**Kick-off: 23 Nm AC servo motor, 140 mm flange**

Machine builders choose our motors from the catalogue by flange, torque and inverter. For directly driven feed and robot axes they need an industrial AC servo motor of 23 Nm, and we have none. Plan on 3,000 a year.

What they need:

- 23 Nm continuously at standstill in 40 °C air, without fan or coolant; 80 Nm peak; 6,000 rpm for short rapid moves. No holding brake.
- Our present inverters: 560 V link, at most 330 V at the motor, 30 A continuous, 120 A peak. They watch the winding's temperature.
- Mounting on the spigot and bolt circle of IEC 60072 FF165: 130 j6 spigot, four 11 mm holes on a 165 mm circle. A key must reach the bolts from behind the flange.
- Plain shaft end, 32 k6 by 58 mm, with an M10 centre thread. It carries 1,900 N radially at mid-length and 300 N axially. Bearings last 20,000 h at a mean 1,000 rpm.
- Position absolute within one turn, through the customers' 12-pin M23 signal cable, which supplies 8 V.
- Their power cable has a three-start bayonet plug for a 49 mm barrel. It leaves toward the drive end and may be pulled with 200 N.
- IP65 with both plugs mated.
- At most 500 mm long with the shaft end, 155 mm wide, 230 mm high over the connector, and 26 kg.

Works cost must stay under EUR 600, with EUR 200,000 for all new tooling. We are a winding and machining shop. Our lathes turn parts up to 350 mm long, so anything longer has to be bought in or designed around.

Please come back with a layout and a verdict on each of these points.

# The design

The flange is small for 23 Nm, and there is no fan. So I start with how hard the air gap must work. The mounting bolts set the diameter. They sit 58 mm out each way, and a key needs a recess 24 mm deep at each corner, along the whole body. The rounded corner of that recess comes to about 70 mm from the axis. A stator of 122 mm leaves a 9 mm housing wall there; one of 136 mm would leave 2 mm. The brief allows 155 mm of width, but the bolts do not move with it, so the body stays 140 mm square and the torque has to come from length.

With a 72 mm bore and a 180 mm stack, 23 Nm is a gap shear of 23 / (2π × 0.036² × 0.18) = 15.7 kPa, which I consider reasonable without a fan. A 120 mm stack would save length and weight, but it needs 23.5 kPa. That is half as much current again in the same slots, and more than twice the heat per length of slot. I take the long stack.

**Turns between two limits of the inverter**

The motor has eight poles and 36 slots. Eighteen coils span five slots each, six in series per phase. With five turns a coil there are 30 turns a phase. Arc magnets of even thickness give a flat-topped field; at 0.95 T it has a fundamental near 1.17 T. With a winding factor of 0.945, the torque constant is about 0.89 Nm/A: 23 Nm takes 26 A, and 6,000 rpm induces 325 V. Four turns would need 32 A, over the inverter's 30 A. Six would induce 390 V, over its 330 V. Five it is. For 80 Nm the straight line gives 90 A; I allow 102 A for saturation.

Each turn is seven 1.0 mm wires, 5.5 mm² in all. At 0.55 m a turn a phase has about 0.074 Ω hot. At the 29 A that 23 Nm takes with warm magnets, copper loss is 3 × 29² × 0.074, about 187 W. Epoxy round the end turns carries their heat to the housing, which sheds it through its grooved sides and the flange.

The stator is 360 sheets of 0.5 mm M400-50A, welded in four notches and shrunk into the housing with 0.18 mm of interference. Aluminium outgrows steel by about 0.0014 mm per kelvin at this diameter, so 0.03 mm is left at 125 °C for both parts' tolerances. Warming the housing to 160 °C opens it by 0.40 mm, enough to drop it over the stack.

The rotor carries 48 arc magnets in six rings, stepped through the 5° cogging period. At 6,000 rpm a 17 g magnet pulls outward with 0.017 × 0.033 × 628², about 220 N. Glue holds it, and a glass-fibre bandage goes round the lot. That leaves a running gap of 0.5 mm.

**A shaft longer than the lathe**

The load at mid-shaft-end hangs 48.5 mm ahead of the front bearing's centre, and the bearings are 293 mm apart. The front one sees 1,900 × 341.5 / 293 = 2,215 N, or about 2,250 N with its share of the rotor. A bearing that passes over the 32 mm end has a 35 mm bore. A 6007 at 16 kN would last 6,000 h at 1,000 rpm; a 6207 at 25.5 kN lasts about 24,000 h. The 6207 takes the thrust, locked by a circlip on the shaft and one in the shield. The rear 6205 slides in its seat against a wave spring, because housing and shaft grow differently.

The shaft is weakest at the circlip groove, 33 mm across. Bending there is 1,900 N × 40 mm over 3,530 mm³, about 22 MPa, and 80 Nm adds 11 MPa of shear. Fourfold for the notch, the bending is 88 MPa; quenched and tempered 42CrMo4 bears some 400 MPa.

From end to end the shaft is 415 mm, and our lathes stop at 350. Buying it in whole would be simpler to align but costs more. I split it under the rotor core: a 298 mm front piece drives the load, and a 162 mm tail is pressed 45 mm into it. Working torque never crosses the joint. The price is one more fit in the alignment of the rear journal.

**Housing, shields and tooling money**

A cast housing would need a long core and a large die. An aluminium 6063 extrusion gives grooves and corner recesses from one cheap die; we saw it to 298 mm, bore it and tap it. Both shields, the encoder housing and the elbow's base are A356 from gravity dies, with fits and sealing faces machined. Only the small encoder lid and elbow cap justify pressure dies. At 2.16 million sheets a year, the laminations justify progressive dies.

Four M6 screws hold each shield. In front their heads sink below the mounting face. At 80 Nm each carries 80 / (4 × 0.071), about 280 N sideways; clamped with 8 kN, it holds 800 N at a friction of 0.1.

**Getting cables in and water out**

The power leads leave through a bushed hole just behind the winding. A one-piece elbow would give no way to fasten it from inside or to push in the crimped pins. So the elbow splits on a 42° face: with the cap off, a key reaches the four foot screws and the pins go in from the rear. The screws lie inside the seal. The brass barrel is pressed into the neck and turns the plug toward the drive end. Its bayonet seats fall back toward the mouth, so a pull on the cable keeps the plug locked. The earth lead ends on a lug on the housing, with a toothed washer beneath it.

The encoder is bought: optical, absolute in one turn, on a 1:10 taper. A 0.3 mm spring-steel arm stops its body turning but gives along the shaft. Slots in the arm's feet allow about 3.6° each way for alignment. A round board is to make 5 V from the 8 V supply and drive the signals (its circuit isn't in the model yet); ten short wires join it to the M23 receptacle.

Six O-rings, two gaskets and a fluororubber shaft seal close the motor. The seal's lip runs at 11 m/s at top speed.

**Assembly and service**

The stack is wound, shrunk into the housing and potted. The rotor is built up with its bearings and front shield and enters on a guide, since the magnets pull hard across 0.5 mm. The rear shield, shaft seal, elbow and encoder follow. Later the encoder can be changed from the rear, with its lid and housing off and the bearings untouched, and the shaft seal is changed from the front.

**Check against the brief**

- 23 Nm continuous: about 26 A with five-turn coils and cold magnets. At about 100 °C the magnets lose near a tenth of their field, which makes it 26 / 0.9, about 29 A against 30 A; this current and the temperature rise at 40 °C are to be tested. The hottest phase, at 41 A when the rotor stands, must be calculated first.
- 80 Nm peak: about 102 A cold and 102 / 0.9, about 113 A, with warm magnets, against 120 A by calculation; to be tested.
- 6,000 rpm: by calculation the five-turn coils induce 390 × 5/6 = 325 V with cold magnets, under the 330 V limit. Little voltage is left for torque even so; how much torque has to be worked out, and the speed is still to be tested. I also estimate 580 W of iron loss there, so only short runs are possible.
- 560 V link: the insulation is to be tested. Temperature sensing: open; one thermistor in the rear end winding can miss the hottest phase at standstill, so each phase needs one.
- No fan, coolant or brake: met.
- Flange, bolt access and shaft end: met at 130, 165 and 32 × 58 mm, with M10.
- 1,900 N, 300 N and 20,000 h: met for fatigue, about 24,000 h at the front bearing, where 300 N plus 135 N of spring is too little to count. Grease life when hot is to be worked out.
- M23 plug: met, with 12 pins. Absolute position through it, and 8 V: open until the board's circuit is designed.
- Cable direction: met. Power plug: 49 mm, three starts; its grooves must be checked against the customers' plug. For the 200 N pull, the barrel's press fit should hold well over 1 kN; to be tested.
- IP65: to be tested, with both plugs mated.
- Size: met, 449 mm long, 140.2 mm wide over the label, 208 mm high, against 500, 155 and 230 mm.
- Mass: met, 23.5 kg against 26 kg.
- Lathe length: met; the longest turned piece is 298 mm.
- Works cost and tooling: not costed; due before release, against EUR 600 and EUR 200,000. The extrusion, the gravity dies and the two-piece shaft serve them.

Two more points stay open. The polyester slot liners are good for about 130 °C, less than the class F wire, so they must become class F too, or the inverter must trip well below that level. And the leads and coil links share a tight ring behind the winding, which has to be laced with care; no lacing is modelled yet.

design.py (build123d, millimetres) builds the pieces and their assembly, and ends with product, the parts list, where each made piece names the folder of its shop programs. Its other words: bodies: what moves as one, the first standing still; joins: how the copies of a body hold; joints: a tree, each at 0 in the pose drawn; cables: drawn only; order: each copy with the way it comes from, and how far; show: about six seconds of the product at work; stands: false if it is held, hung or bolted down; mounted: what a wall, door or bench holds; in_place: wound, tied or threaded where it sits; carries: the load of its use; yearly: how many are made in a year; spec: the ratings, loads, sizes and flows of such a product; drives: what moves each axis. Part 1 of 2:

FILE: design.py
"""Synchronous AC servo motor: 23 Nm, 6,000 rpm, 140 flange, digital feedback, plain shaft, no brake.

Round pieces are built along their own Z, the shaft's axis, with Y up. Stations (*_AT) run from the
flange's mounting face toward the encoder. Contours are lists of (radius, z).
"""

from math import atan2, copysign, cos, degrees, hypot, radians, sin, sqrt, tan

from build123d import *


# ---- Common sizes
FRAME = 140
AXIS_HEIGHT = FRAME / 2
LEAD_IN = 0.5
PILOT_PLAY = 0.04
BEARING_GRIP = 0.01  # k5
PRESS_GRIP = 0.04  # between ground faces
BARREL_GRIP = 0.08
CLEARANCE = {2.5: 2.9, 3: 3.4, 4: 4.5, 6: 6.6}
PITCH = {2.5: 0.45, 3: 0.5, 4: 0.7, 6: 1, 10: 1.5}
GLAND = {1.5: (2.1, 1.15), 2: (2.8, 1.5)}  # O-ring cord: width and depth of its recess
GRAVITY_STOCK, GRAVITY_DRAFT = 1, 2
DIE_STOCK, DIE_DRAFT, CORE_DRAFT = 0.5, 1, 1.5
GASKET_T, GASKET_FITTED = 1, 0.8
TOOTHED = {3: (3.2, 6, 0.4), 4: (4.3, 8, 0.5)}  # DIN 6797 A

# ---- Front shield: flange IEC 60072 FF165, spigot 130 j6
FLANGE_T, FLANGE_CORNER, FLANGE_DRAFT = 16, 12, 1
SPIGOT_D, SPIGOT_H = 130, 3.5
MOUNT_CIRCLE, MOUNT_HOLE = 165, 11
DISH_D, DISH_DEPTH, SEAL_BOSS_D = 118, 3, 60
FRONT_WEB, FRONT_HUB_D, FRONT_HUB_END = 6, 84, 33
RING_BORE, RING_H = 110, 6  # the ring on each shield that centres it in the housing
RIB_T, FRONT_RIBS, REAR_RIBS = 5, 8, 8
TIE_X, TIE_Y, TIE_SCREW = 60.5, 37, (6, 20)
TIE_TAP, TIE_COUNTERBORE = 15, (10.5, 6.5)

# ---- Housing
HOUSING_L, SHOULDER, CORNER_R = 298, 46, 12
BAND, GROOVES, GROOVE_PITCH, GROOVE_W, GROOVE_DEPTH, FIN_R = 56, 3, 6, 3.6, 4, 0.6
BORE, EXTRUDED_BORE = 122, 119
HOUSING_CORD = 2
LEAD_HOLE, EARTH_OFFSET, EARTH_TURN = 18, 15.5, 105
BUSH_BORE, BUSH_L, BUSH_FLANGE_D, BUSH_FLANGE_T = 15, 11, 21.5, 1.5
LUG_T, LUG_REACH, LUG_H, EARTH_SCREW = 0.8, 7.5, 10, (4, 10)  # the earth point
LABEL_L, LABEL_W, LABEL_T, LABEL_AT = 72, 31, 0.2, 61
HOUSING_END = FLANGE_T + HOUSING_L

# ---- Rear shield, from its joint with the housing
PLATE_T, BOSS_D, BOSS_H, STEP_D, STEP_H, SCALLOP_D = 7, 139, 15, 114, 18, 13
PLATFORM_D, PLATFORM_H, WELL_D, WELL_FLOOR = 80, 2.5, 44, 15
REAR_HUB_D, REAR_HUB_END, REAR_FLOOR, TAIL_HOLE = 64, -12, 8, 26
ENCODER_HOUSING_AT = HOUSING_END + STEP_H

# ---- Encoder housing and lid
CAN_FLANGE_D, CAN_FLANGE_T, CAN_D, CAN_L = 102, 8, 84, 44
CAN_CIRCLE, CAN_TURN, CAN_EAR_D, CAN_EAR_T, CAN_SCREW, CAN_TAP = 103, 32, 10, 7, (4, 16), 10.5
CAN_BORE, CAN_CORD = 75, 1.5
LID_CIRCLE, LID_EARS, LID_TURN, LID_EAR_D, LID_SCREW, LID_TAP = 88, 3, 18, 8, (3, 12), 8.5
LID_D, LID_RIM, LID_H, LID_CONE_D, LID_TOP_D, LID_RIBS, LID_RIB_T = 83, 4.5, 15, 75, 65, 18, 1.6
LID_WALL, LID_PILOT = 2.5, 3
PAD_W, PAD_TOP, PAD_FROM, SIGNAL_Z = 28, 46, 9, 31
SIGNAL_FLANGE, SIGNAL_FLANGE_T, SIGNAL_PITCH, SIGNAL_H = 25, 2.5, 19.8, 18  # M23 x 1 flange receptacle
SIGNAL_HOLE, SIGNAL_SCREW, SIGNAL_TAP = 17, (2.5, 8), 6.3
LID_AT = ENCODER_HOUSING_AT + CAN_L

# ---- Power elbow: X to the rear and Z up, from the middle of its foot
ELBOW_AT, ELBOW_W, ELBOW_H, ELBOW_DRAFT = 275, 51, 68, 0.8
HEAD_D, HEAD_FRONT, NECK_FRONT, BARREL_HEIGHT = 49, -46, -65, 43
MITRE_ANGLE, MITRE_HEEL = 42, 8
FOOT_T, FOOT_PITCH, FOOT_SCREW, FOOT_TAP, FOOT_WINDOW = 5, 34, (4, 12), 7.6, (40, 26)
RECESS_W, RECESS_R = 48, 6.5  # holds the foot's gasket, so that the rim seats on metal
POCKET_W, CHEEK_Y, CHEEK_FROM, CHEEK_TO = 43, 16, -12, 5
CAP_RIM_T, CAP_W, CAP_INSET, CAP_CHAMFER, CAP_WALL = 5, 37, (1, 2.5), 12, 2.5
CAP_SCREW, CAP_SCREW_X, CAP_SCREW_Y, CAP_TAP, CAP_SCALLOP_D = (3, 12), -1, 21, 7.2, 6.4
STOP_W, STOP_Y = 8, 18.3  # two pads under the cap's screws set its gasket's squeeze
BARREL_D, BARREL_L = 49, 17
KEYWAYS, KEYWAY_R, KEYWAY_L = ((90, 6), (190, 3), (235, 3), (305, 3), (350, 3)), 20, 6  # angle and width: the plug enters one way only
BAYONET_STARTS, BAYONET_LEAD, BAYONET_W, BAYONET_DEPTH, BAYONET_END, BAYONET_TURN = 3, 42, 4.15, 1.8, 14, 30
LOCK_L, LOCK_W, LOCK_DEPTH, LOCK_TURN, LOCK_FALL = 9, 4.5, 2.7, 11, 3  # past each ramp's crest a seat falls back toward the mouth, so that a pull keeps the plug locked
SEAT_D, BARREL_SPIGOT, INSERT_D, INSERT_HOLE, INSERT_CORD = 42, 11, 36, 36.5, 1.5
INSERT_FRONT, INSERT_BACK, INSERT_COLLAR, INSERT_WEB, INSERT_KEY = 22, 10, 3, (-7, -4.5), (4, 3)
GATE_FLAT = 20.2  # from the axis: a flat on the insert's collar keeps the gate's vestige off the seat, and still covers the O-ring's recess
POWER_CAVITY, POWER_CIRCLE, POWER_SHANK = 8.4, 24.6, 4
PILOT_CAVITY, PILOT_CIRCLES, PILOT_SHANK = 5.8, (27, 9.6), 2
CRIMP_END, BARB = 7, 0.3

# ---- Stator: 36 slots, 8 poles, 18 coils of 5 turns (7 x 1.0 wire) over 5 slots, in star
STACK_AT, STACK_L, SHEET_T = 60, 180, 0.5
SHEETS = round(STACK_L / SHEET_T)
STATOR_GRIP, STATOR_BORE = 0.18, 72  # a shrink fit that stays tight in the hot aluminium housing
STATOR_D = BORE + STATOR_GRIP
SLOTS, TOOTH_W, SLOT_MOUTH, SLOT_LIP, SLOT_NECK, SLOT_BOTTOM = 36, 3.6, 1.8, 36.8, 37.6, 54
NOTCHES, NOTCH_D = 4, 3
LINER_T, LINER_PLAY, LINER_FROM, CUFF = 0.25, 0.03, 37.8, 3
WEDGE_W, WEDGE_T, WEDGE_FROM = 2.3, 1.2, 37.2
COILS, COIL_SPAN, COIL_PLAY = 18, 5, 0.02
COIL_STRAIGHT, COIL_KNEE, COIL_END, COIL_T, COIL_OUTER, COIL_INNER = 4, 11, 24, 4.8, 55.5, 42
COIL_PHASES = "WUWVWVUVU" * 2
POTTING_L, POTTING_BORE, LEAD_D, LEAD_COILS, LEAD_SWING = 25, 73, 4, (15, 9, 7), (-32, 10)
LINK_D, LINK_RADIUS, LINK_RISE, LINK_PITCH, LINK_BEND = 3.6, 46, 20, 4, 28
THERMISTOR_D, THERMISTOR_L, THERMISTOR_RADIUS, THERMISTOR_ANGLE = 3, 8, 56.3, 93
SLOT_ANGLE = 360 / SLOTS
SLOT_CENTRE = (SLOT_BOTTOM + TOOTH_W / 2) / (1 + sin(radians(SLOT_ANGLE / 2)))
SLOT_R = SLOT_BOTTOM - SLOT_CENTRE
COIL_FROM, COIL_TOP, COIL_INSET = WEDGE_FROM + WEDGE_T, SLOT_CENTRE - 0.5, LINER_PLAY + LINER_T + COIL_PLAY
STACK_END = STACK_AT + STACK_L

# ---- Rotor: six rings of eight magnets, stepped through one cogging period
CORE_D, CORE_BORE, CORE_PLAY, CORE_HOLE, CORE_HOLE_CIRCLE = 63, 38, 0.05, 5, 49
TONGUE_W, TONGUE_H, KEYWAY_DEPTH = 8, 2.5, 3
POLES, MAGNET_RINGS, MAGNET_T, MAGNET_ARC, SKEW, GLUE_LINE, BANDAGE_T = 8, 6, 3.45, 38, 5, 0.05, 0.5
END_PLATE_D, END_PLATE_T = 70, 8
MAGNET_L = STACK_L / MAGNET_RINGS
MAGNET_D = CORE_D + 2 * (GLUE_LINE + MAGNET_T)

SHAFT_D, SHAFT_L, CENTRE_THREAD, CENTRE_TAP = 32, 58, 10, 22
FRONT_BEARING, FRONT_BEARING_AT, REAR_BEARING, REAR_BEARING_AT = (35, 72, 17), 11, (25, 52, 15), 305
SHAFT_RING, BORE_RING = (33, 1.6, 1.5), (75, 2.65, 2.5)  # DIN 471 and 472: groove, its width, ring
SEAL, SEAL_AT, SEAL_STOP_D = (35, 47, 7), 0.5, 45  # DIN 3760
TRACK_D, TRACK_END = 34.9, 10  # the seal's hardened track, h11, so that the bearing passes without scoring it
SPRING_OUT, SPRING_IN, SPRING_T, SPRING_FITTED, SPRING_WAVES = 51, 44, 0.6, 3, 4
COLLAR_D, TAIL_D, NOSE_D = 44, 32, 20
TAIL_PIN_D, TAIL_PIN_L = 22, 45  # the shaft is two pieces, pressed together under the core
TAPER_D, TAPER, TAPER_L, TAPER_TAP = 12, 0.1, 16, 12  # the encoder's 1:10 seat
FRONT_BEARING_END = FRONT_BEARING_AT + FRONT_BEARING[2]
REAR_BEARING_END = REAR_BEARING_AT + REAR_BEARING[2]

# ---- Encoder, torque arm and feedback board
ENCODER_AT, ENCODER_D, ENCODER_L, HUB_D, HUB_L, HUB_SCREW = 341, 48, 20, 18, 22, (4, 16)
STUD_D, STUD_H = 6, 1  # the encoder's two bosses, which leave the arm room to flex
ARM_T, ARM_R, ARM_W, ARM_RING_D, ARM_HOLE, ARM_WEB, ARM_TIP = 0.3, 1.2, 16, 42, 22, 26, 36.5
ARM_CIRCLE, ARM_SCREW, ARM_FOOT, ARM_SLOT, ARM_TAP, WASHER_T = 32, (3, 6), 32, 4, 6.5, 0.5
BOARD_D, BOARD_HOLE, BOARD_T, BOARD_CIRCLE, BOARD_SCREW, POST_H = 48, 10, 1.6, 39, (2.5, 6), 6
BOARD_SCREW_ANGLES = (30, 150, 270)
HARNESS_WAYS, HARNESS_SPOT, SENSOR_WAYS, SENSOR_SPOT = 10, (0, 12), 6, (0, -11)
WAY_PITCH, SOCKET_W, SOCKET_H, PLUG_H = 1.25, 4.25, 4.2, 7.3  # JST GH
ARM_FOOT_AT = ENCODER_HOUSING_AT + PLATFORM_H
ARM_RISE = ENCODER_AT - STUD_H - ARM_T - ARM_FOOT_AT
BOARD_AT = ENCODER_AT + ENCODER_L + POST_H


# ---------------------------------------------------------------- Patterns and contours

def polar(radius, angle):
    return radius * cos(radians(angle)), radius * sin(radians(angle))


def bolt_circle(diameter, count, first=0):
    return [polar(diameter / 2, first + k * 360 / count) for k in range(count)]


def four_corners(x, y):
    return [(x, y), (-x, y), (-x, -y), (x, -y)]


def lean(height, angle):
    """What a face gives way over that height at that draft."""
    return height * tan(radians(angle))


def drill_depth(size, tapped):
    """Depth of the full diameter under a blind thread."""
    return tapped + 1.75 * PITCH[size]


def gland(bore, cord, face, way):
    """Mouth of a bore that takes an O-ring round its pilot; way is the direction into the piece."""
    width, depth = GLAND[cord]
    r, floor = bore / 2, face + way * depth
    return [(r + width, face), (r + width, floor), (r + 0.3, floor), (r, floor + way * 0.3)]


TIE_POINTS = four_corners(TIE_X, TIE_Y)
MOUNT_POINTS = bolt_circle(MOUNT_CIRCLE, 4, 45)
CAN_POINTS = bolt_circle(CAN_CIRCLE, 4, CAN_TURN)
LID_POINTS = bolt_circle(LID_CIRCLE, LID_EARS, LID_TURN)
SIGNAL_POINTS = four_corners(SIGNAL_PITCH / 2, SIGNAL_PITCH / 2)
FOOT_POINTS = four_corners(FOOT_PITCH / 2, FOOT_PITCH / 2)
CAP_POINTS = [(0, CAP_SCREW_Y), (0, -CAP_SCREW_Y)]
ARM_POINTS = bolt_circle(ARM_CIRCLE, 2, 90)
ARM_FOOT_POINTS = [(ARM_FOOT, 0), (-ARM_FOOT, 0)]
BOARD_POINTS = [polar(BOARD_CIRCLE / 2, a) for a in BOARD_SCREW_ANGLES]
POWER_POINTS = bolt_circle(POWER_CIRCLE, 4, 90)
PILOT_POINTS = [p for circle in PILOT_CIRCLES for p in bolt_circle(circle, 4, 45)]
THERMISTOR_CAVITIES = [PILOT_POINTS[0], PILOT_POINTS[4]]
CORE_POINTS = bolt_circle(CORE_HOLE_CIRCLE, POLES, 180 / POLES)
RING_R = (BORE - PILOT_PLAY) / 2
OUTSIDE = FRAME  # a radius beyond every corner

# Each machined contour starts at the open end.
HOUSING_FRONT_BORE = gland(BORE, HOUSING_CORD, 0, 1)
HOUSING_REAR_BORE = gland(BORE, HOUSING_CORD, HOUSING_L, -1)

FRONT_SPIGOT = [(SPIGOT_D / 2 - LEAD_IN, -SPIGOT_H), (SPIGOT_D / 2, LEAD_IN - SPIGOT_H), (SPIGOT_D / 2, 0)]
FRONT_RING = [(RING_R - LEAD_IN, FLANGE_T + RING_H), (RING_R, FLANGE_T + RING_H - LEAD_IN), (RING_R, FLANGE_T)]
SEAL_SEAT = [(SEAL[1] / 2 + LEAD_IN, 0), (SEAL[1] / 2, 2 * LEAD_IN), (SEAL[1] / 2, SEAL_AT + SEAL[2]), (SEAL_STOP_D / 2, SEAL_AT + SEAL[2])]
FRONT_SEAT = [(FRONT_BEARING[1] / 2 + LEAD_IN, FRONT_HUB_END), (FRONT_BEARING[1] / 2, FRONT_HUB_END - LEAD_IN), (FRONT_BEARING[1] / 2, FRONT_BEARING_AT),
              (FRONT_BEARING[1] / 2 - 4, FRONT_BEARING_AT), (FRONT_BEARING[1] / 2 - 4, FRONT_BEARING_AT - 1), (SEAL_STOP_D / 2, FRONT_BEARING_AT - 1)]

SPRING_FLOOR = REAR_BEARING_END + SPRING_FITTED - HOUSING_END
REAR_RING = [(RING_R - LEAD_IN, -RING_H), (RING_R, LEAD_IN - RING_H), (RING_R, 0)]
REAR_SEAT_R = REAR_BEARING[1] / 2 + 0.01  # G6: the outer ring slides as the shaft warms
REAR_SEAT = [(REAR_SEAT_R + LEAD_IN, REAR_HUB_END), (REAR_SEAT_R, REAR_HUB_END + LEAD_IN), (REAR_SEAT_R, SPRING_FLOOR), (TAIL_HOLE / 2, SPRING_FLOOR)]
WELL = [(WELL_D / 2 + LEAD_IN, STEP_H + PLATFORM_H), (WELL_D / 2, STEP_H + PLATFORM_H - LEAD_IN), (WELL_D / 2, WELL_FLOOR), (TAIL_HOLE / 2, WELL_FLOOR)]
PLATFORM_R = (PLATFORM_D - PILOT_PLAY) / 2
PLATFORM = [(PLATFORM_R - LEAD_IN, STEP_H + PLATFORM_H), (PLATFORM_R, STEP_H + PLATFORM_H - LEAD_IN), (PLATFORM_R, STEP_H)]

CAN_FOOT_BORE = [*gland(PLATFORM_D, CAN_CORD, 0, 1), (PLATFORM_D / 2, PLATFORM_H + 1), (CAN_BORE / 2, PLATFORM_H + 1)]
CAN_LID_BORE = [*gland(CAN_BORE, CAN_CORD, CAN_L, -1), (CAN_BORE / 2, CAN_L - LID_PILOT - 1), (CAN_BORE / 2 - 2, CAN_L - LID_PILOT - 1)]
LID_PILOT_R = (CAN_BORE - PILOT_PLAY) / 2
LID_SPIGOT = [(LID_PILOT_R - LEAD_IN, -LID_PILOT), (LID_PILOT_R, LEAD_IN - LID_PILOT), (LID_PILOT_R, 0)]

END_R, TRACK_R, JOURNAL_R = (SHAFT_D + BEARING_GRIP) / 2, TRACK_D / 2, (FRONT_BEARING[0] + BEARING_GRIP) / 2
PLATE_SEAT_R, CORE_SEAT_R = (CORE_BORE + PRESS_GRIP) / 2, (CORE_BORE - CORE_PLAY) / 2
COLLAR_END = STACK_AT - END_PLATE_T
SHAFT_FRONT = [(END_R - 1, -SHAFT_L), (END_R, 1 - SHAFT_L), (END_R, 0), (TRACK_R - 0.7, 0), (TRACK_R, 1.5), (TRACK_R, TRACK_END), (JOURNAL_R, TRACK_END + 0.8),
               (JOURNAL_R, FRONT_BEARING_END), (COLLAR_D / 2 - LEAD_IN, FRONT_BEARING_END), (COLLAR_D / 2, FRONT_BEARING_END + LEAD_IN), (COLLAR_D / 2, COLLAR_END - LEAD_IN)]
SHAFT_REAR = [(CORE_SEAT_R - LEAD_IN, STACK_END), (CORE_SEAT_R, STACK_END - LEAD_IN), (CORE_SEAT_R, STACK_AT + 1), (PLATE_SEAT_R, STACK_AT),
              (PLATE_SEAT_R, COLLAR_END), (COLLAR_D / 2 - LEAD_IN, COLLAR_END), (COLLAR_D / 2, COLLAR_END - LEAD_IN)]
TAIL_SOCKET_L = TAIL_PIN_L + 1

PIN_R, TAIL_JOURNAL_R = (TAIL_PIN_D + PRESS_GRIP) / 2, (REAR_BEARING[0] + BEARING_GRIP) / 2
TAIL_SHOULDER, TAPER_FROM = REAR_BEARING_AT - STACK_END, ENCODER_AT - STACK_END
TAIL_JOURNAL_END, TAIL_L, TAPER_TIP_R = REAR_BEARING_END + 1 - STACK_END, TAPER_FROM + TAPER_L, (TAPER_D - TAPER * TAPER_L) / 2
TAIL_FRONT = [(PIN_R - LEAD_IN, -TAIL_PIN_L), (PIN_R, 1 - TAIL_PIN_L), (PIN_R, 0), (PLATE_SEAT_R - 0.3, 0), (PLATE_SEAT_R, 0.3)]
TAIL_REAR = [(TAPER_TIP_R - 0.3, TAIL_L), (TAPER_TIP_R + 0.3 * TAPER / 2, TAIL_L - 0.3), (TAPER_D / 2 + TAPER, TAPER_FROM - 2), (NOSE_D / 2 - LEAD_IN, TAPER_FROM - 2),
             (NOSE_D / 2, TAPER_FROM - 2 - LEAD_IN), (NOSE_D / 2, TAIL_JOURNAL_END), (TAIL_JOURNAL_R - LEAD_IN, TAIL_JOURNAL_END), (TAIL_JOURNAL_R, TAIL_JOURNAL_END - 1),
             (TAIL_JOURNAL_R, TAIL_SHOULDER), (TAIL_D / 2 - LEAD_IN, TAIL_SHOULDER), (TAIL_D / 2, TAIL_SHOULDER - LEAD_IN), (TAIL_D / 2, END_PLATE_T + 1),
             (PLATE_SEAT_R - LEAD_IN, END_PLATE_T + 1), (PLATE_SEAT_R, END_PLATE_T)]

BARREL_SEAT_R = (SEAT_D + BARREL_GRIP) / 2
BARREL_OUTSIDE = [(BARREL_SEAT_R - LEAD_IN, BARREL_SPIGOT), (BARREL_SEAT_R, BARREL_SPIGOT - 1), (BARREL_SEAT_R, 0), (BARREL_D / 2 - LEAD_IN, 0), (BARREL_D / 2, -LEAD_IN)]
BARREL_MOUTH = [(BARREL_D / 2 - 1, -BARREL_L), (BARREL_D / 2, 1 - BARREL_L)]
LOCK_ANGLES = [BAYONET_TURN + 360 * (BAYONET_END / BAYONET_LEAD + k / BAYONET_STARTS) + LOCK_TURN for k in range(BAYONET_STARTS)]
LOCK_Z = BAYONET_END - BARREL_L - BAYONET_W / 2 - lean(LOCK_L / 2, LOCK_FALL)
SEAT_DEPTH = BARREL_SPIGOT + INSERT_COLLAR
CAP_SCREW_Z = MITRE_HEEL + lean(ELBOW_W / 2 - CAP_SCREW_X, MITRE_ANGLE)
MITRE = Plane((CAP_SCREW_X, 0, CAP_SCREW_Z), x_dir=(cos(radians(MITRE_ANGLE)), 0, -sin(radians(MITRE_ANGLE))),
              z_dir=(sin(radians(MITRE_ANGLE)), 0, cos(radians(MITRE_ANGLE))))
NECK = Plane((NECK_FRONT, 0, BARREL_HEIGHT), x_dir=(0, 1, 0), z_dir=(1, 0, 0))
MITRE_TOP = (CAP_SCREW_Z - ELBOW_H) / sin(radians(MITRE_ANGLE))
MITRE_FOOT = (CAP_SCREW_Z - MITRE_HEEL) / sin(radians(MITRE_ANGLE))


def half_section(points, round_at=(), radius=0):
    """The face that a turned piece is revolved from, with the corners numbered in round_at rounded."""
    with BuildSketch() as face:
        Polygon(*points, align=None)
        if round_at:
            fillet([face.vertices().sort_by_distance((*points[k], 0))[0] for k in round_at], radius)
    return Plane.XZ * face.sketch


def blind_hole(size, depth, tip=140):
    """Half section of a drilled hole that goes down from z = 0."""
    return half_section([(0, 0), (size / 2, 0), (size / 2, -depth), (0, -depth - lean(size / 2, 90 - tip / 2))])


def tapped_hole(size, tapped):
    """A blind thread that goes down from z = 0, with its drilled run-out."""
    with BuildPart() as hole:
        revolve(blind_hole(size - PITCH[size], drill_depth(size, tapped)), Axis.Z)
        Cylinder(size / 2, tapped, align=(Align.CENTER, Align.CENTER, Align.MAX))
    return hole.part


def edges_at(part, z):
    return part.edges().filter_by_position(Axis.Z, z - 0.01, z + 0.01)


# ---------------------------------------------------------------- Housing and shields

def frame_outline(grooved):
    """The square with its four recessed corners, which let a key reach the mounting bolts."""
    with BuildSketch() as outline:
        Rectangle(FRAME, FRAME)
        with Locations(four_corners(SHOULDER + FRAME / 2, SHOULDER + FRAME / 2)):
            RectangleRounded(FRAME, FRAME, CORNER_R, mode=Mode.SUBTRACT)
        if grooved:
            rows = [side * (BAND / 2 + GROOVE_W / 2 + k * GROOVE_PITCH) for side in (1, -1) for k in range(GROOVES)]
            with PolarLocations(FRAME / 2, 4), Locations([(0, row) for row in rows]):
                RectangleRounded(2 * GROOVE_DEPTH, GROOVE_W, 2 * FIN_R, mode=Mode.SUBTRACT)
        fillet([v for v in outline.vertices() if max(abs(v.X), abs(v.Y)) > FRAME / 2 - 0.01], FIN_R if grooved else 1.5)
    return outline.sketch


def make_housing():
    with BuildPart() as housing:
        extrude(frame_outline(grooved=True), HOUSING_L)
        revolve(half_section([(0, 0), *HOUSING_FRONT_BORE, *HOUSING_REAR_BORE[::-1], (0, HOUSING_L)]), Axis.Z, mode=Mode.SUBTRACT)
        with Locations(Plane.XY.offset(HOUSING_L), Plane.XY.rotated((180, 0, 0))), Locations(TIE_POINTS):
            add(tapped_hole(TIE_SCREW[0], TIE_TAP), mode=Mode.SUBTRACT)
        with Locations(Plane((0, FRAME / 2, ELBOW_AT - FLANGE_T), x_dir=(0, 0, 1), z_dir=(0, 1, 0))):
            CounterSinkHole(LEAD_HOLE / 2, LEAD_HOLE / 2 + LEAD_IN, FRAME / 4, 90)
            with Locations(FOOT_POINTS):
                add(tapped_hole(FOOT_SCREW[0], FOOT_TAP), mode=Mode.SUBTRACT)
            with Locations((EARTH_OFFSET, 0)):
                Hole(2, FRAME / 4)
    return housing.part


def rib(inner, outer, root, tip):
    """A drafted radial rib along X, from its root to its tip in z."""
    with BuildPart() as one:
        with BuildSketch(Plane.YZ.offset(inner)):
            foot = RIB_T / 2 + lean(abs(tip - root), GRAVITY_DRAFT)
            Polygon((-foot, root), (foot, root), (RIB_T / 2, tip), (-RIB_T / 2, tip), align=None)
            fillet(vertices().group_by(Axis.Y)[-1 if tip > root else 0], 1.5)
        extrude(amount=outer - inner, dir=(1, 0, 0))
    return one.part


def front_shield_casting():
    s, floor = GRAVITY_STOCK, DISH_DEPTH + FRONT_WEB
    ring_end, hub_end, seat = FLANGE_T + RING_H + s, FRONT_HUB_END + s, FRONT_BEARING[1] / 2 - s
    with BuildPart() as casting:
        with BuildSketch(Plane.XY.offset(FLANGE_T + s)):
            RectangleRounded(FRAME, FRAME, FLANGE_CORNER)
        extrude(amount=-(FLANGE_T + 2 * s), taper=FLANGE_DRAFT)
        Cylinder(RING_R, 2 * FRAME, mode=Mode.SUBTRACT)
        revolve(half_section([
            (0, -s), (SEAL_BOSS_D / 2 - 2, -s), (SEAL_BOSS_D / 2, DISH_DEPTH), (DISH_D / 2 - 2, DISH_DEPTH), (DISH_D / 2, -SPIGOT_H - s),
            (SPIGOT_D / 2 + s, -SPIGOT_H - s), (SPIGOT_D / 2 + s + 0.2, -s), (RING_R + s + 0.3, FLANGE_T + s), (RING_R + s, ring_end), (RING_BORE / 2, ring_end),
            (RING_BORE / 2 - lean(ring_end - floor, GRAVITY_DRAFT), floor), (FRONT_HUB_D / 2 + lean(hub_end - floor, GRAVITY_DRAFT), floor), (FRONT_HUB_D / 2, hub_end),
            (seat, hub_end), (seat - lean(hub_end - FRONT_BEARING_AT, GRAVITY_DRAFT), FRONT_BEARING_AT + s), (0, FRONT_BEARING_AT + s)],
            round_at=(2, 3, 10, 11, 14), radius=3), Axis.Z)
        with PolarLocations(0, FRONT_RIBS, 180 / FRONT_RIBS):
            add(rib(FRONT_HUB_D / 2 - 1, RING_BORE / 2 + 1, floor - 1, FLANGE_T + 3))
    return casting.part


def make_front_shield():
    front, back = -2 * SPIGOT_H, 2 * FRONT_HUB_END
    with BuildPart() as shield:
        add(front_shield_casting())
        revolve(half_section([(DISH_D / 2 - 2, front), (DISH_D / 2 - 2, -SPIGOT_H), *FRONT_SPIGOT, (OUTSIDE, 0), (OUTSIDE, front)]), Axis.Z, mode=Mode.SUBTRACT)
        revolve(half_section([(RING_BORE / 2 - 1, back), (RING_BORE / 2 - 1, FLANGE_T + RING_H), *FRONT_RING, (OUTSIDE, FLANGE_T), (OUTSIDE, back)]), Axis.Z, mode=Mode.SUBTRACT)
        revolve(half_section([(0, front), (SEAL_BOSS_D / 2, front), (SEAL_BOSS_D / 2, 0), *SEAL_SEAT, *FRONT_SEAT[::-1],
                              (FRONT_HUB_D / 2 + 1, FRONT_HUB_END), (FRONT_HUB_D / 2 + 1, back), (0, back)]), Axis.Z, mode=Mode.SUBTRACT)
        with Locations((0, 0, FRONT_BEARING_END + BORE_RING[1] / 2)):
            Cylinder(BORE_RING[0] / 2, BORE_RING[1], mode=Mode.SUBTRACT)
        with Locations(Plane.XY.rotated((180, 0, 0))):
            with Locations(MOUNT_POINTS):
                Hole(MOUNT_HOLE / 2)
            with Locations(TIE_POINTS):
                CounterBoreHole(CLEARANCE[TIE_SCREW[0]] / 2, TIE_COUNTERBORE[0] / 2, TIE_COUNTERBORE[1])
    return shield.part


def rear_shield_casting():
    s, top = GRAVITY_STOCK, STEP_H + PLATFORM_H + GRAVITY_STOCK
    ring_end, hub_end, seat = -RING_H - s, REAR_HUB_END - s, REAR_SEAT_R - s
    with BuildPart() as casting:
        revolve(half_section([
            (0, top), (PLATFORM_R + s, top), (PLATFORM_R + s + 0.2, STEP_H + s),
            (STEP_D / 2 - 1, STEP_H + s), (STEP_D / 2, BOSS_H + 0.5), (BOSS_D / 2 - 0.3, BOSS_H), (BOSS_D / 2, PLATE_T - 1), (RING_R + s + 0.3, -s), (RING_R + s, ring_end),
            (RING_BORE / 2, ring_end), (RING_BORE / 2 - lean(REAR_FLOOR - ring_end, GRAVITY_DRAFT), REAR_FLOOR),
            (REAR_HUB_D / 2 + lean(REAR_FLOOR - hub_end, GRAVITY_DRAFT), REAR_FLOOR), (REAR_HUB_D / 2, hub_end), (seat, hub_end),
            (seat - lean(SPRING_FLOOR - hub_end, GRAVITY_DRAFT), SPRING_FLOOR - s), (0, SPRING_FLOOR - s)],
            round_at=(4, 5, 10, 11, 14), radius=2), Axis.Z)
        with BuildSketch(Plane.XY.offset(PLATE_T - 1)):
            with Locations(TIE_POINTS):
                Circle(SCALLOP_D / 2)
        extrude(amount=STEP_H, taper=-GRAVITY_DRAFT, mode=Mode.SUBTRACT)
        with BuildPart(Plane.XY):
            extrude(Pos(0, 0, -s) * frame_outline(grooved=False), PLATE_T + s, taper=FLANGE_DRAFT)
            Cylinder(RING_R - 2, FRAME, mode=Mode.SUBTRACT)
        with PolarLocations(0, REAR_RIBS, CAN_TURN):
            add(rib(REAR_HUB_D / 2 - 1, RING_BORE / 2 + 1, REAR_FLOOR + 1, -2))
        with BuildSketch(Plane.XY.offset(REAR_FLOOR + 1)):
            with Locations(CAN_POINTS):
                Circle(CAN_EAR_D / 2 + 1)
        extrude(amount=-(REAR_FLOOR - 1), taper=GRAVITY_DRAFT)
    return casting.part


def make_rear_shield():
    front, back = 2 * REAR_HUB_END, 2 * STEP_H
    with BuildPart() as shield:
        add(rear_shield_casting())
        revolve(half_section([(RING_BORE / 2 - 1, front), (RING_BORE / 2 - 1, -RING_H), *REAR_RING, (OUTSIDE, 0), (OUTSIDE, front)]), Axis.Z, mode=Mode.SUBTRACT)
        revolve(half_section([(0, front), (REAR_HUB_D / 2 + 1, front), (REAR_HUB_D / 2 + 1, REAR_HUB_END), *REAR_SEAT, *WELL[::-1],
                              *PLATFORM, (OUTSIDE, STEP_H), (OUTSIDE, back), (0, back)]), Axis.Z, mode=Mode.SUBTRACT)
        with Locations(TIE_POINTS):
            Hole(CLEARANCE[TIE_SCREW[0]] / 2)
        with Locations(Plane.XY.offset(STEP_H)), Locations(CAN_POINTS):
            add(tapped_hole(CAN_SCREW[0], CAN_TAP), mode=Mode.SUBTRACT)
        with Locations(Plane.XY.offset(STEP_H + PLATFORM_H)), Locations(ARM_FOOT_POINTS):
            add(tapped_hole(ARM_SCREW[0], ARM_TAP), mode=Mode.SUBTRACT)
    return shield.part


def make_label():
    with BuildPart() as label:
        with BuildSketch():
            RectangleRounded(LABEL_L, LABEL_W, 2)
        extrude(amount=LABEL_T)
    return label.part


# ---------------------------------------------------------------- Encoder housing and lid

def eared_outline(diameter, circle, ear, blend=3):
    """A disc with the lid's screw ears blended into it."""
    r, c, e = diameter / 2, circle / 2, ear / 2
    x = ((r + blend) ** 2 - (e + blend) ** 2 + c ** 2) / (2 * c)
    hollow = Vector(x, sqrt((r + blend) ** 2 - x ** 2))
    on_disc, on_ear = hollow * (r / (r + blend)), Vector(c, 0) + (hollow - Vector(c, 0)) * (e / (e + blend))
    with BuildSketch() as outline:
        with BuildLine():
            for angle in range(LID_TURN, 360, 360 // LID_EARS):
                spot = lambda p, side=1, more=0: Vector(p.X, side * p.Y).rotate(Axis.Z, angle + more)
                RadiusArc(spot(on_disc, -1), spot(on_ear, -1), blend)
                ThreePointArc(spot(on_ear, -1), polar(c + e, angle), spot(on_ear))
                RadiusArc(spot(on_ear), spot(on_disc), blend)
                RadiusArc(spot(on_disc), spot(on_disc, -1, 360 / LID_EARS), -r)
        make_face()
    return outline.sketch


SIGNAL_PAD = Plane((0, PAD_TOP, SIGNAL_Z), x_dir=(0, 0, 1), z_dir=(0, 1, 0))


def can_room():
    s = GRAVITY_STOCK
    with BuildPart() as room:
        revolve(half_section([(0, -s), (CAN_BORE / 2 + 1.1, -s), (CAN_BORE / 2 - s, CAN_L + s), (0, CAN_L + s)]), Axis.Z)
    return room.part


def signal_core():
    """The cast hole under the receptacle, from the pad down."""
    r = SIGNAL_HOLE / 2 - GRAVITY_STOCK
    with BuildPart() as core:
        revolve(half_section([(0, 2), (r, 2), (r - lean(PAD_W / 2 + 2, 2 * CORE_DRAFT), -PAD_W / 2), (0, -PAD_W / 2)]), Axis.Z)
    return core.part


def encoder_housing_casting():
    s = GRAVITY_STOCK
    wider = lean(CAN_L - CAN_FLANGE_T, DIE_DRAFT)
    with BuildPart() as casting:
        with BuildSketch(Plane.XY.offset(-s)):
            Circle(CAN_FLANGE_D / 2)
        extrude(amount=CAN_FLANGE_T + s, taper=DIE_DRAFT)
        fillet(edges_at(casting, CAN_FLANGE_T), 1.5)
        with BuildSketch(Plane.XY.offset(CAN_EAR_T)):
            with Locations(CAN_POINTS):
                Circle(CAN_EAR_D / 2 - 0.6)
        extrude(amount=CAN_FLANGE_T, taper=-2 * DIE_DRAFT, mode=Mode.SUBTRACT)
        with BuildSketch(Plane.XY.offset(-s)):
            with Locations(CAN_POINTS):
                Circle(CAN_EAR_D / 2)
        extrude(amount=CAN_EAR_T + s, taper=DIE_DRAFT)
        body = eared_outline(CAN_D + wider, LID_CIRCLE, LID_EAR_D + 2 * wider)
        extrude(Pos(0, 0, CAN_FLANGE_T - 2) * body, CAN_L + s - CAN_FLANGE_T + 2, taper=DIE_DRAFT)
        with BuildSketch(Plane.XY.offset(CAN_FLANGE_T - 3)):
            with Locations((0, PAD_TOP + 1.2 * s + wider)):
                RectangleRounded(PAD_W + 2 * wider, PAD_W / 2, 1.5, align=(Align.CENTER, Align.MAX))
        extrude(amount=CAN_L + s - CAN_FLANGE_T + 3, taper=DIE_DRAFT)
        add(can_room(), mode=Mode.SUBTRACT)
        add(SIGNAL_PAD * signal_core(), mode=Mode.SUBTRACT)
    return casting.part


def make_encoder_housing():
    with BuildPart() as can:
        add(encoder_housing_casting())
        revolve(half_section([(0, -2), (OUTSIDE, -2), (OUTSIDE, 0), *CAN_FOOT_BORE, (0, CAN_FOOT_BORE[-1][1])]), Axis.Z, mode=Mode.SUBTRACT)
        revolve(half_section([(0, CAN_L + 2), (OUTSIDE, CAN_L + 2), (OUTSIDE, CAN_L), *CAN_LID_BORE, (0, CAN_LID_BORE[-1][1])]), Axis.Z, mode=Mode.SUBTRACT)
        with Locations(CAN_POINTS):
            Hole(CLEARANCE[CAN_SCREW[0]] / 2)
        with Locations(Plane.XY.offset(CAN_L)), Locations(LID_POINTS):
            add(tapped_hole(LID_SCREW[0], LID_TAP), mode=Mode.SUBTRACT)
        with Locations(SIGNAL_PAD):
            Box(2 * (SIGNAL_Z - PAD_FROM), 2 * PAD_W, 4, align=(Align.CENTER, Align.CENTER, Align.MIN), mode=Mode.SUBTRACT)
            CounterBoreHole(SIGNAL_HOLE / 2, SIGNAL_HOLE / 2 + GLAND[CAN_CORD][0], GLAND[CAN_CORD][1], PAD_W / 2)
            with Locations(SIGNAL_POINTS):
                add(tapped_hole(SIGNAL_SCREW[0], SIGNAL_TAP), mode=Mode.SUBTRACT)
    return can.part


def encoder_lid_casting():
    s, inside = DIE_STOCK, LID_PILOT_R - LID_WALL
    with BuildPart() as casting:
        extrude(Pos(0, 0, -s) * eared_outline(LID_D, LID_CIRCLE, LID_EAR_D), LID_RIM + s, taper=CORE_DRAFT)
        revolve(half_section([(0, -LID_PILOT - s), (LID_PILOT_R + s, -LID_PILOT - s), (LID_PILOT_R + s + 0.2, -s), (LID_CONE_D / 2, LID_RIM),
                              (LID_TOP_D / 2, LID_H), (0, LID_H)], round_at=(4,), radius=2), Axis.Z)
        with BuildPart(mode=Mode.PRIVATE) as one_rib:
            with BuildSketch(Plane.XY.offset(LID_RIM - 1)):
                Rectangle(LID_D / 2, LID_RIB_T + 1, align=(Align.MIN, Align.CENTER))
            extrude(amount=LID_H - LID_RIM, taper=2)
            revolve(half_section([(LID_TOP_D / 2 - 2, 0), (LID_D / 2 - 1, 0), (LID_D / 2 - 1, LID_RIM), (LID_TOP_D / 2 + 0.8, LID_H - 2.5), (LID_TOP_D / 2 - 2, LID_H - 1.5)]),
                    Axis.Z, mode=Mode.INTERSECT)
        with PolarLocations(0, LID_RIBS, LID_TURN + 180 / LID_RIBS):
            add(one_rib.part)
        revolve(half_section([(0, -LID_PILOT - s), (inside, -LID_PILOT - s), (inside - 0.4, LID_RIM), (LID_TOP_D / 2 - LID_WALL + 0.5, LID_H - LID_WALL), (0, LID_H - LID_WALL)],
                             round_at=(3,), radius=1.5), Axis.Z, mode=Mode.SUBTRACT)
    return casting.part


def make_encoder_lid():
    with BuildPart() as lid:
        add(encoder_lid_casting())
        revolve(half_section([(0, -LID_H), (0, -LID_PILOT), *LID_SPIGOT, (OUTSIDE, 0), (OUTSIDE, -LID_H)]), Axis.Z, mode=Mode.SUBTRACT)
        with Locations(LID_POINTS):
            Hole(CLEARANCE[LID_SCREW[0]] / 2)
    return lid.part


# ---------------------------------------------------------------- Power elbow

def elbow_pocket():
    """The room for the leads, with a cheek on each side for the cap's screws."""
    with BuildPart() as pocket:
        with BuildSketch(Plane.XY.offset(FOOT_T)):
            Rectangle(POCKET_W, POCKET_W)
            with Locations([((CHEEK_FROM + CHEEK_TO) / 2, side * (CHEEK_Y + POCKET_W / 2)) for side in (1, -1)]):
                RectangleRounded(CHEEK_TO - CHEEK_FROM, POCKET_W + 1, 2, mode=Mode.SUBTRACT)
            fillet([v for v in vertices() if abs(v.X) > POCKET_W / 2 - 0.01], 3)
        extrude(amount=ELBOW_H, taper=-ELBOW_DRAFT)
    return pocket.part


def elbow_core():
    """The cast passage through the neck."""
    s = GRAVITY_STOCK
    with BuildPart() as core:
        revolve(half_section([(0, -2 * s), (SEAT_D / 2 - s, -2 * s), (SEAT_D / 2 - s - 0.3, SEAT_DEPTH - s), (INSERT_HOLE / 2 + 0.4, SEAT_DEPTH - s),
                              (INSERT_HOLE / 2 - 0.4, 3 - NECK_FRONT - POCKET_W / 2), (0, 3 - NECK_FRONT - POCKET_W / 2)]), Axis.Z)
    return NECK * core.part


def foot_window():
    with BuildPart() as window:
        with BuildSketch(Plane.XY.offset(FOOT_T)):
            RectangleRounded(*FOOT_WINDOW, 10)
        extrude(amount=-FOOT_T - GRAVITY_STOCK, taper=-2 * CORE_DRAFT)
    return window.part


def elbow_base_casting():
    s = GRAVITY_STOCK
    with BuildPart() as casting:
        with BuildSketch(Plane.XY.offset(-s)):
            RectangleRounded(ELBOW_W, ELBOW_W, 2)
        extrude(amount=ELBOW_H, taper=ELBOW_DRAFT)
        with BuildSketch(NECK.offset(3 - NECK_FRONT - ELBOW_W / 2)):
            Circle(HEAD_D / 2 + 0.3)
            Rectangle(HEAD_D + 0.6, ELBOW_H - BARREL_HEIGHT + 0.3, align=(Align.CENTER, Align.MIN))
            fillet(vertices().group_by(Axis.Y)[-1], 1.5)
        extrude(amount=HEAD_FRONT + ELBOW_W / 2 - 3, taper=ELBOW_DRAFT)
        with BuildSketch(NECK.offset(HEAD_FRONT - NECK_FRONT)):
            Circle(HEAD_D / 2 - 0.2)
        extrude(amount=NECK_FRONT - HEAD_FRONT - s, taper=ELBOW_DRAFT)
        add(elbow_pocket(), mode=Mode.SUBTRACT)
        add(elbow_core(), mode=Mode.SUBTRACT)
        add(foot_window(), mode=Mode.SUBTRACT)
        split(bisect_by=MITRE.offset(s), keep=Keep.BOTTOM)
    return casting.part


def make_elbow_base():
    width, depth = GLAND[INSERT_CORD]
    with BuildPart() as base:
        add(elbow_base_casting())
        split(bisect_by=MITRE, keep=Keep.BOTTOM)
        split(bisect_by=Plane.XY, keep=Keep.TOP)
        split(bisect_by=NECK, keep=Keep.TOP)
        with Locations(NECK.rotated((0, 0, 180))):
            CounterSinkHole(SEAT_D / 2, SEAT_D / 2 + LEAD_IN, SEAT_DEPTH, 90)
            Hole(INSERT_D / 2 + width, SEAT_DEPTH + depth)
        with BuildSketch():
            RectangleRounded(RECESS_W, RECESS_W, RECESS_R)
        extrude(amount=GASKET_FITTED, mode=Mode.SUBTRACT)
        with Locations(FOOT_POINTS):
            Hole(CLEARANCE[FOOT_SCREW[0]] / 2, FOOT_T + 1)
        with Locations(MITRE), Locations(CAP_POINTS):
            add(tapped_hole(CAP_SCREW[0], CAP_TAP), mode=Mode.SUBTRACT)
    return base.part


def hood_profile(drop, setback, corner):
    """Side view of the cap on its joint face: level top, chamfer and upright back, set in from the elbow's own."""
    top, back = ELBOW_H - drop, ELBOW_W / 2 - setback
    points = [(-FRAME / 2, top), (back - corner, top), (back, top - corner), (back, -FRAME / 4)]
    on_joint = [MITRE.offset(GASKET_FITTED).to_local_coords(Vector(x, 0, z)) for x, z in points]
    with BuildSketch() as profile:
        Polygon(*[(p.X, p.Z) for p in on_joint], align=None)
        fillet(vertices().sort_by(Axis.Y)[-2:], 1.2)
        with Locations((0, -DIE_STOCK)):
            Rectangle(2 * FRAME, FRAME, align=(Align.CENTER, Align.MAX), mode=Mode.SUBTRACT)
    return Plane.XZ * profile.sketch


def hood(wall):
    """The cap's raised part, or with a wall the room inside it."""
    with BuildPart() as solid:
        with BuildSketch(Plane.XY.offset(-DIE_STOCK)):
            Rectangle(2 * FRAME, CAP_W - 2 * wall)
        extrude(amount=ELBOW_H, taper=CORE_DRAFT)
        extrude(hood_profile(CAP_INSET[0] + wall, CAP_INSET[1] + wall, CAP_CHAMFER - 0.6 * wall), ELBOW_W, both=True, mode=Mode.INTERSECT)
    return solid.part


CAP_FROM, CAP_TO = MITRE_TOP + 2, MITRE_FOOT - 1.5


def stop_pads(grow, edge):
    with BuildSketch() as pads:
        with Locations([(0, side * (STOP_Y - grow + edge) / 2) for side in (1, -1)]):
            Rectangle(STOP_W + 2 * grow, edge - STOP_Y + grow)
    return pads.sketch


def elbow_cap_casting():
    with BuildPart() as casting:
        with BuildSketch(Plane.XY.offset(-DIE_STOCK)):
            with Locations(((CAP_FROM + CAP_TO) / 2, 0)):
                RectangleRounded(CAP_TO - CAP_FROM, ELBOW_W - 1, 1.5)
        extrude(amount=CAP_RIM_T + DIE_STOCK, taper=CORE_DRAFT)
        extrude(hood_profile(0, 0, CAP_CHAMFER), ELBOW_W, both=True, mode=Mode.INTERSECT)
        add(hood(0))
        with BuildSketch(Plane.XY.offset(CAP_RIM_T)):
            with Locations(CAP_POINTS):
                Circle(CAP_SCALLOP_D / 2)
        extrude(amount=ELBOW_H, taper=-DIE_DRAFT, mode=Mode.SUBTRACT)
        add(hood(CAP_WALL), mode=Mode.SUBTRACT)
        extrude(Pos(0, 0, -DIE_STOCK) * stop_pads(DIE_STOCK, HEAD_D / 2 + 0.3), -GASKET_FITTED, taper=CORE_DRAFT)
    return casting.part


def make_elbow_cap():
    with BuildPart() as cap:
        add(elbow_cap_casting())
        split(bisect_by=Plane.XY.offset(-GASKET_FITTED), keep=Keep.TOP)
        with BuildSketch():
            Rectangle(FRAME, FRAME)
            add(stop_pads(0, ELBOW_W), mode=Mode.SUBTRACT)
        extrude(amount=-GASKET_T, mode=Mode.SUBTRACT)
        with Locations(CAP_POINTS):
            Hole(CLEARANCE[CAP_SCREW[0]] / 2, CAP_RIM_T + 1)
    return cap.part


def make_foot_gasket():
    with BuildPart() as gasket:
        with BuildSketch():
            RectangleRounded(RECESS_W - 1, RECESS_W - 1, RECESS_R - 0.5)
            RectangleRounded(FOOT_WINDOW[0] + 1, FOOT_WINDOW[1], 10, mode=Mode.SUBTRACT)
            with Locations(FOOT_POINTS):
                Circle(CLEARANCE[FOOT_SCREW[0]] / 2, mode=Mode.SUBTRACT)
        extrude(amount=GASKET_T)
    return gasket.part


def make_cap_gasket():
    with BuildPart() as gasket:
        with BuildSketch():
            with Locations(((CAP_FROM + CAP_TO) / 2, 0)):
                RectangleRounded(CAP_TO - CAP_FROM, HEAD_D, 1.5)
                RectangleRounded(CAP_TO - CAP_FROM - 8, CAP_W - 2 * CAP_WALL, 2, mode=Mode.SUBTRACT)
            add(stop_pads(0.25, ELBOW_W), mode=Mode.SUBTRACT)
        extrude(amount=GASKET_T)
    return gasket.part


def make_power_barrel():
    """The plated bayonet end that the cable's plug locks on."""
    r, start = BARREL_D / 2, -BARREL_L - BAYONET_W
    with BuildPart(mode=Mode.PRIVATE) as groove:
        with BuildLine():
            Helix(BAYONET_LEAD, BAYONET_END, r, (0, 0, start))
        with BuildSketch(Plane.XZ):
            with Locations((r, start)):
                Rectangle(2 * BAYONET_DEPTH, BAYONET_W, align=(Align.CENTER, Align.MIN))
        sweep(is_frenet=True)
    bore = INSERT_HOLE / 2
    with BuildPart() as barrel:
        revolve(half_section([(bore + LEAD_IN, BARREL_SPIGOT), *BARREL_OUTSIDE, *BARREL_MOUTH[::-1], (bore + 1, -BARREL_L), (bore, 1 - BARREL_L),
                              (bore, BARREL_SPIGOT - LEAD_IN)]), Axis.Z)
        with PolarLocations(0, BAYONET_STARTS, BAYONET_TURN):
            add(groove.part, mode=Mode.SUBTRACT)
        for angle in LOCK_ANGLES:
            with BuildSketch(Plane((*polar(r, angle), LOCK_Z), x_dir=(*polar(1, angle + 90), 0), z_dir=(*polar(1, angle), 0))):
                SlotCenterToCenter(LOCK_L, LOCK_W, -LOCK_FALL)
            extrude(amount=-LOCK_DEPTH, mode=Mode.SUBTRACT)
        with Locations((0, SEAT_D / 2, BARREL_SPIGOT)):
            Box(INSERT_KEY[0], SEAT_D / 2, 2 * INSERT_KEY[1], mode=Mode.SUBTRACT)
        with BuildSketch(Plane.XY.offset(-BARREL_L)):
            for angle, width in KEYWAYS:
                with Locations(polar(KEYWAY_R - width, angle)):
                    SlotOverall(2 * width, width, angle)
        extrude(amount=KEYWAY_L, mode=Mode.SUBTRACT)
    return barrel.part


def make_power_insert():
    """Four power and eight pilot cavities, cored from both ends, the six spare ones shut; z = 0 is the collar's face on the barrel."""
    r, collar = INSERT_D / 2, SEAT_D / 2 - 0.15
    with BuildPart() as insert:
        revolve(half_section([(0, -INSERT_FRONT), (r - 0.15, -INSERT_FRONT), (r + 0.15, 0), (collar, 0), (collar - 0.05, INSERT_COLLAR), (r, INSERT_COLLAR),
                              (r - 0.1, INSERT_BACK), (0, INSERT_BACK)]), Axis.Z)
        with BuildSketch():
            with Locations((0, collar - 0.2)):
                Rectangle(INSERT_KEY[0] - 0.2, collar - r + 0.5, align=(Align.CENTER, Align.MAX))
        extrude(amount=0.3 - INSERT_KEY[1], taper=1)
        split(bisect_by=Plane.XZ.offset(GATE_FLAT).rotated((-DIE_DRAFT, 0, 0)), keep=Keep.BOTTOM)
        for points, cavity, used, shank in ((POWER_POINTS, POWER_CAVITY, POWER_POINTS, POWER_SHANK), (PILOT_POINTS, PILOT_CAVITY, THERMISTOR_CAVITIES, PILOT_SHANK)):
            with BuildSketch(Plane.XY.offset(-INSERT_FRONT)), Locations(points):
                Circle(cavity / 2)
            extrude(amount=INSERT_FRONT + INSERT_WEB[0], taper=0.6, mode=Mode.SUBTRACT)
            with BuildSketch(Plane.XY.offset(INSERT_BACK)), Locations(points):
                Circle(cavity / 2)
            extrude(amount=INSERT_WEB[1] - INSERT_BACK, taper=0.6, mode=Mode.SUBTRACT)
            with Locations(used):
                Hole(shank / 2)
    return insert.part


# ---------------------------------------------------------------- Stator

def slot_side(radius, inset=0):
    """Half the slot's width at that radius: the teeth are parallel."""
    return lean(radius, SLOT_ANGLE / 2) - (TOOTH_W / 2 + inset) / cos(radians(SLOT_ANGLE / 2))


def both_sides(points):
    return [(x, -y) for x, y in points] + points[::-1]

def slot_section(mouth, inset):
    """The slot from that radius out to its round bottom."""
    across, aside = polar(SLOT_R - inset, 90 + SLOT_ANGLE / 2)
    sides = both_sides([(SLOT_CENTRE + across, aside), (mouth, slot_side(mouth, inset))])
    with BuildSketch() as section:
        with BuildLine():
            Polyline(sides)
            ThreePointArc(sides[0], (SLOT_BOTTOM - inset, 0), sides[-1])
        make_face()
    return section.sketch


def slot_outline(grow=0):
    with BuildSketch() as slot:
        add(slot_section(SLOT_NECK, -grow))
        Polygon(*both_sides([(STATOR_BORE / 2 - 2, SLOT_MOUTH / 2), (SLOT_LIP, SLOT_MOUTH / 2), (SLOT_NECK, slot_side(SLOT_NECK, -grow))]), align=None)
    return slot.sketch


def make_stator_lamination():
    with BuildPart() as lamination:
        with BuildSketch():
            Circle(STATOR_D / 2)
            Circle(STATOR_BORE / 2, mode=Mode.SUBTRACT)
            with PolarLocations(0, SLOTS):
                add(slot_outline(), mode=Mode.SUBTRACT)
            with PolarLocations(BORE / 2, NOTCHES, 45):  # the stack's four weld seams lie in these notches, and the resin runs along them
                Circle(NOTCH_D / 2, mode=Mode.SUBTRACT)
        extrude(amount=SHEET_T)
    return lamination.part


def make_slot_liner():
    with BuildPart() as liner:
        with BuildSketch():
            add(slot_section(LINER_FROM, LINER_PLAY))
            add(slot_section(LINER_FROM - 1, LINER_PLAY + LINER_T), mode=Mode.SUBTRACT)
        extrude(amount=STACK_L + 2 * CUFF)
    return liner.part


def make_slot_wedge():
    with BuildPart() as wedge:
        with BuildSketch():
            Rectangle(WEDGE_T, WEDGE_W)
        extrude(amount=STACK_L + 2 * CUFF)
    return wedge.part


def turn_radius(angle):
    """The end turns leave one slot outward and spiral in to the other, so that all coils nest."""
    return COIL_OUTER + (COIL_INNER - COIL_OUTER) * angle / (COIL_SPAN * SLOT_ANGLE)


def coil_side(angle, grow=0):
    inner, inset = COIL_FROM - grow, COIL_INSET - grow
    with BuildSketch() as side:
        Polygon(*both_sides([(inner, slot_side(inner, inset)), (COIL_TOP + grow, slot_side(COIL_TOP, inset))]), align=None, rotation=angle)
    return side.sketch


def end_turns(grow=0):
    """One end of a coil, from the face of the stack at z = 0."""
    span, half = COIL_SPAN * SLOT_ANGLE, COIL_T / 2 + grow
    with BuildPart() as end:
        with BuildSketch(Plane.XY.offset(COIL_KNEE - grow)):
            with BuildLine():
                angles = (-3.2 - 2 * grow, span / 2, span + 3.2 + 2 * grow)
                outer, inner = ([polar(turn_radius(a) + way * half, a) for a in angles] for way in (1, -1))
                ThreePointArc(*outer)
                ThreePointArc(*inner)
                Line(outer[0], inner[0])
                Line(outer[2], inner[2])
            make_face()
        extrude(amount=COIL_END - COIL_KNEE + 2 * grow, dir=(0, 0, 1))
        if not grow:
            fillet(edges_at(end, COIL_END), 1)
        for slot in (0, span):
            with BuildSketch(Plane.XY.offset(COIL_KNEE - grow), mode=Mode.PRIVATE) as knee:
                Polygon(*[polar(turn_radius(slot + a) + out * (half - 0.5), slot + a) for out, a in ((-1, -2.8), (1, -2.8), (1, 2.8), (-1, 2.8))], align=None)
            extrude(coil_side(slot, grow), COIL_STRAIGHT)
            loft([Pos(0, 0, COIL_STRAIGHT) * coil_side(slot, grow), knee.sketch], ruled=True)
    return end.part


def make_coil():
    with BuildPart() as coil:
        for slot in (0, COIL_SPAN * SLOT_ANGLE):
            extrude(Rot(0, 0, slot) * slot_section(COIL_FROM, COIL_INSET), STACK_L / 2, dir=(0, 0, 1))
        with Locations((0, 0, STACK_L / 2)):
            add(end_turns())
        mirror(about=Plane.XY)
    return coil.part


def coil_tail(coil, entry):
    """Where the current enters or leaves a coil's rear end turns. Every third coil lies under the opposite pole and is fed from its other end."""
    inner = entry != (coil % 3 == 2)
    along = COIL_SPAN * SLOT_ANGLE - 5 if inner else 5
    return polar(turn_radius(along), along + coil * 360 / COILS)


def potting():
    """The resin round the end turns, which leads their heat to the housing."""
    with BuildPart() as resin:
        revolve(half_section([(POTTING_BORE / 2, 0), (BORE / 2, 0), (BORE / 2, POTTING_L), (POTTING_BORE / 2, POTTING_L)]), Axis.Z)
        with BuildSketch(), PolarLocations(0, SLOTS):
            add(slot_outline(0.05))
        extrude(amount=CUFF + 0.2, mode=Mode.SUBTRACT)
        with PolarLocations(0, COILS):
            add(end_turns(0.15), mode=Mode.SUBTRACT)
    return resin.part


def make_front_potting():
    with BuildPart() as resin:
        add(potting())
        mirror(about=Plane.XY, mode=Mode.REPLACE)
    return resin.part


def make_rear_potting():
    with BuildPart() as resin:
        add(potting())
        with Locations(Plane.XY.offset(POTTING_L)):
            with Locations([coil_tail(k, entry) for k in range(COILS) for entry in (True, False)]):
                Hole(LEAD_D / 2 + 0.1, POTTING_L - COIL_END)
            with Locations(polar(THERMISTOR_RADIUS, THERMISTOR_ANGLE)):
                Hole(THERMISTOR_D / 2 + 0.03, THERMISTOR_L)
    return resin.part


# ---------------------------------------------------------------- Rotor

def make_shaft():
    with BuildPart() as shaft:
        revolve(half_section([(0, -SHAFT_L), *SHAFT_FRONT, *SHAFT_REAR[-2::-1], (0, STACK_END)]), Axis.Z)
        with BuildSketch(Plane.XY.offset(FRONT_BEARING_AT)):
            Circle(COLLAR_D / 2)
            Circle(SHAFT_RING[0] / 2, mode=Mode.SUBTRACT)
        extrude(amount=-SHAFT_RING[1], mode=Mode.SUBTRACT)
        with Locations(Plane.XY.rotated((180, 0, 0)).offset(SHAFT_L)):
            add(tapped_hole(CENTRE_THREAD, CENTRE_TAP), mode=Mode.SUBTRACT)
            CounterSinkHole(CENTRE_THREAD / 2 - 1, CENTRE_THREAD / 2 + 2, CENTRE_THREAD, 60)
        with Locations((0, 0, STACK_END)):
            CounterSinkHole(TAIL_PIN_D / 2, TAIL_PIN_D / 2 + LEAD_IN, TAIL_SOCKET_L, 90)
        with BuildSketch(Plane((0, CORE_BORE / 2 - KEYWAY_DEPTH, STACK_END), x_dir=(0, 0, 1), z_dir=(0, 1, 0))):
            SlotCenterToCenter(2 * STACK_L, TONGUE_W)
        extrude(amount=KEYWAY_DEPTH + 1, mode=Mode.SUBTRACT)
    return shaft.part


def make_tail_shaft():
    with BuildPart() as tail:
        revolve(half_section([(0, -TAIL_PIN_L), *TAIL_FRONT, *TAIL_REAR[::-1], (0, TAIL_L)]), Axis.Z)
        with Locations((0, 0, TAIL_L)):
            add(tapped_hole(HUB_SCREW[0], TAPER_TAP), mode=Mode.SUBTRACT)
            CounterSinkHole(HUB_SCREW[0] / 2 - 0.5, HUB_SCREW[0] / 2 + 0.75, HUB_SCREW[0], 60)
    return tail.part


def make_rotor_lamination():
    """Its tongue runs in the shaft's keyway; the holes under the poles cut inertia."""
    with BuildPart() as lamination:
        with BuildSketch():
            Circle(CORE_D / 2)
            Circle(CORE_BORE / 2, mode=Mode.SUBTRACT)
            with Locations((0, CORE_BORE / 2)):
                RectangleRounded(TONGUE_W - CORE_PLAY, 2 * TONGUE_H, 0.5)
            with Locations(CORE_POINTS):
                Circle(CORE_HOLE / 2, mode=Mode.SUBTRACT)
        extrude(amount=SHEET_T)
    return lamination.part
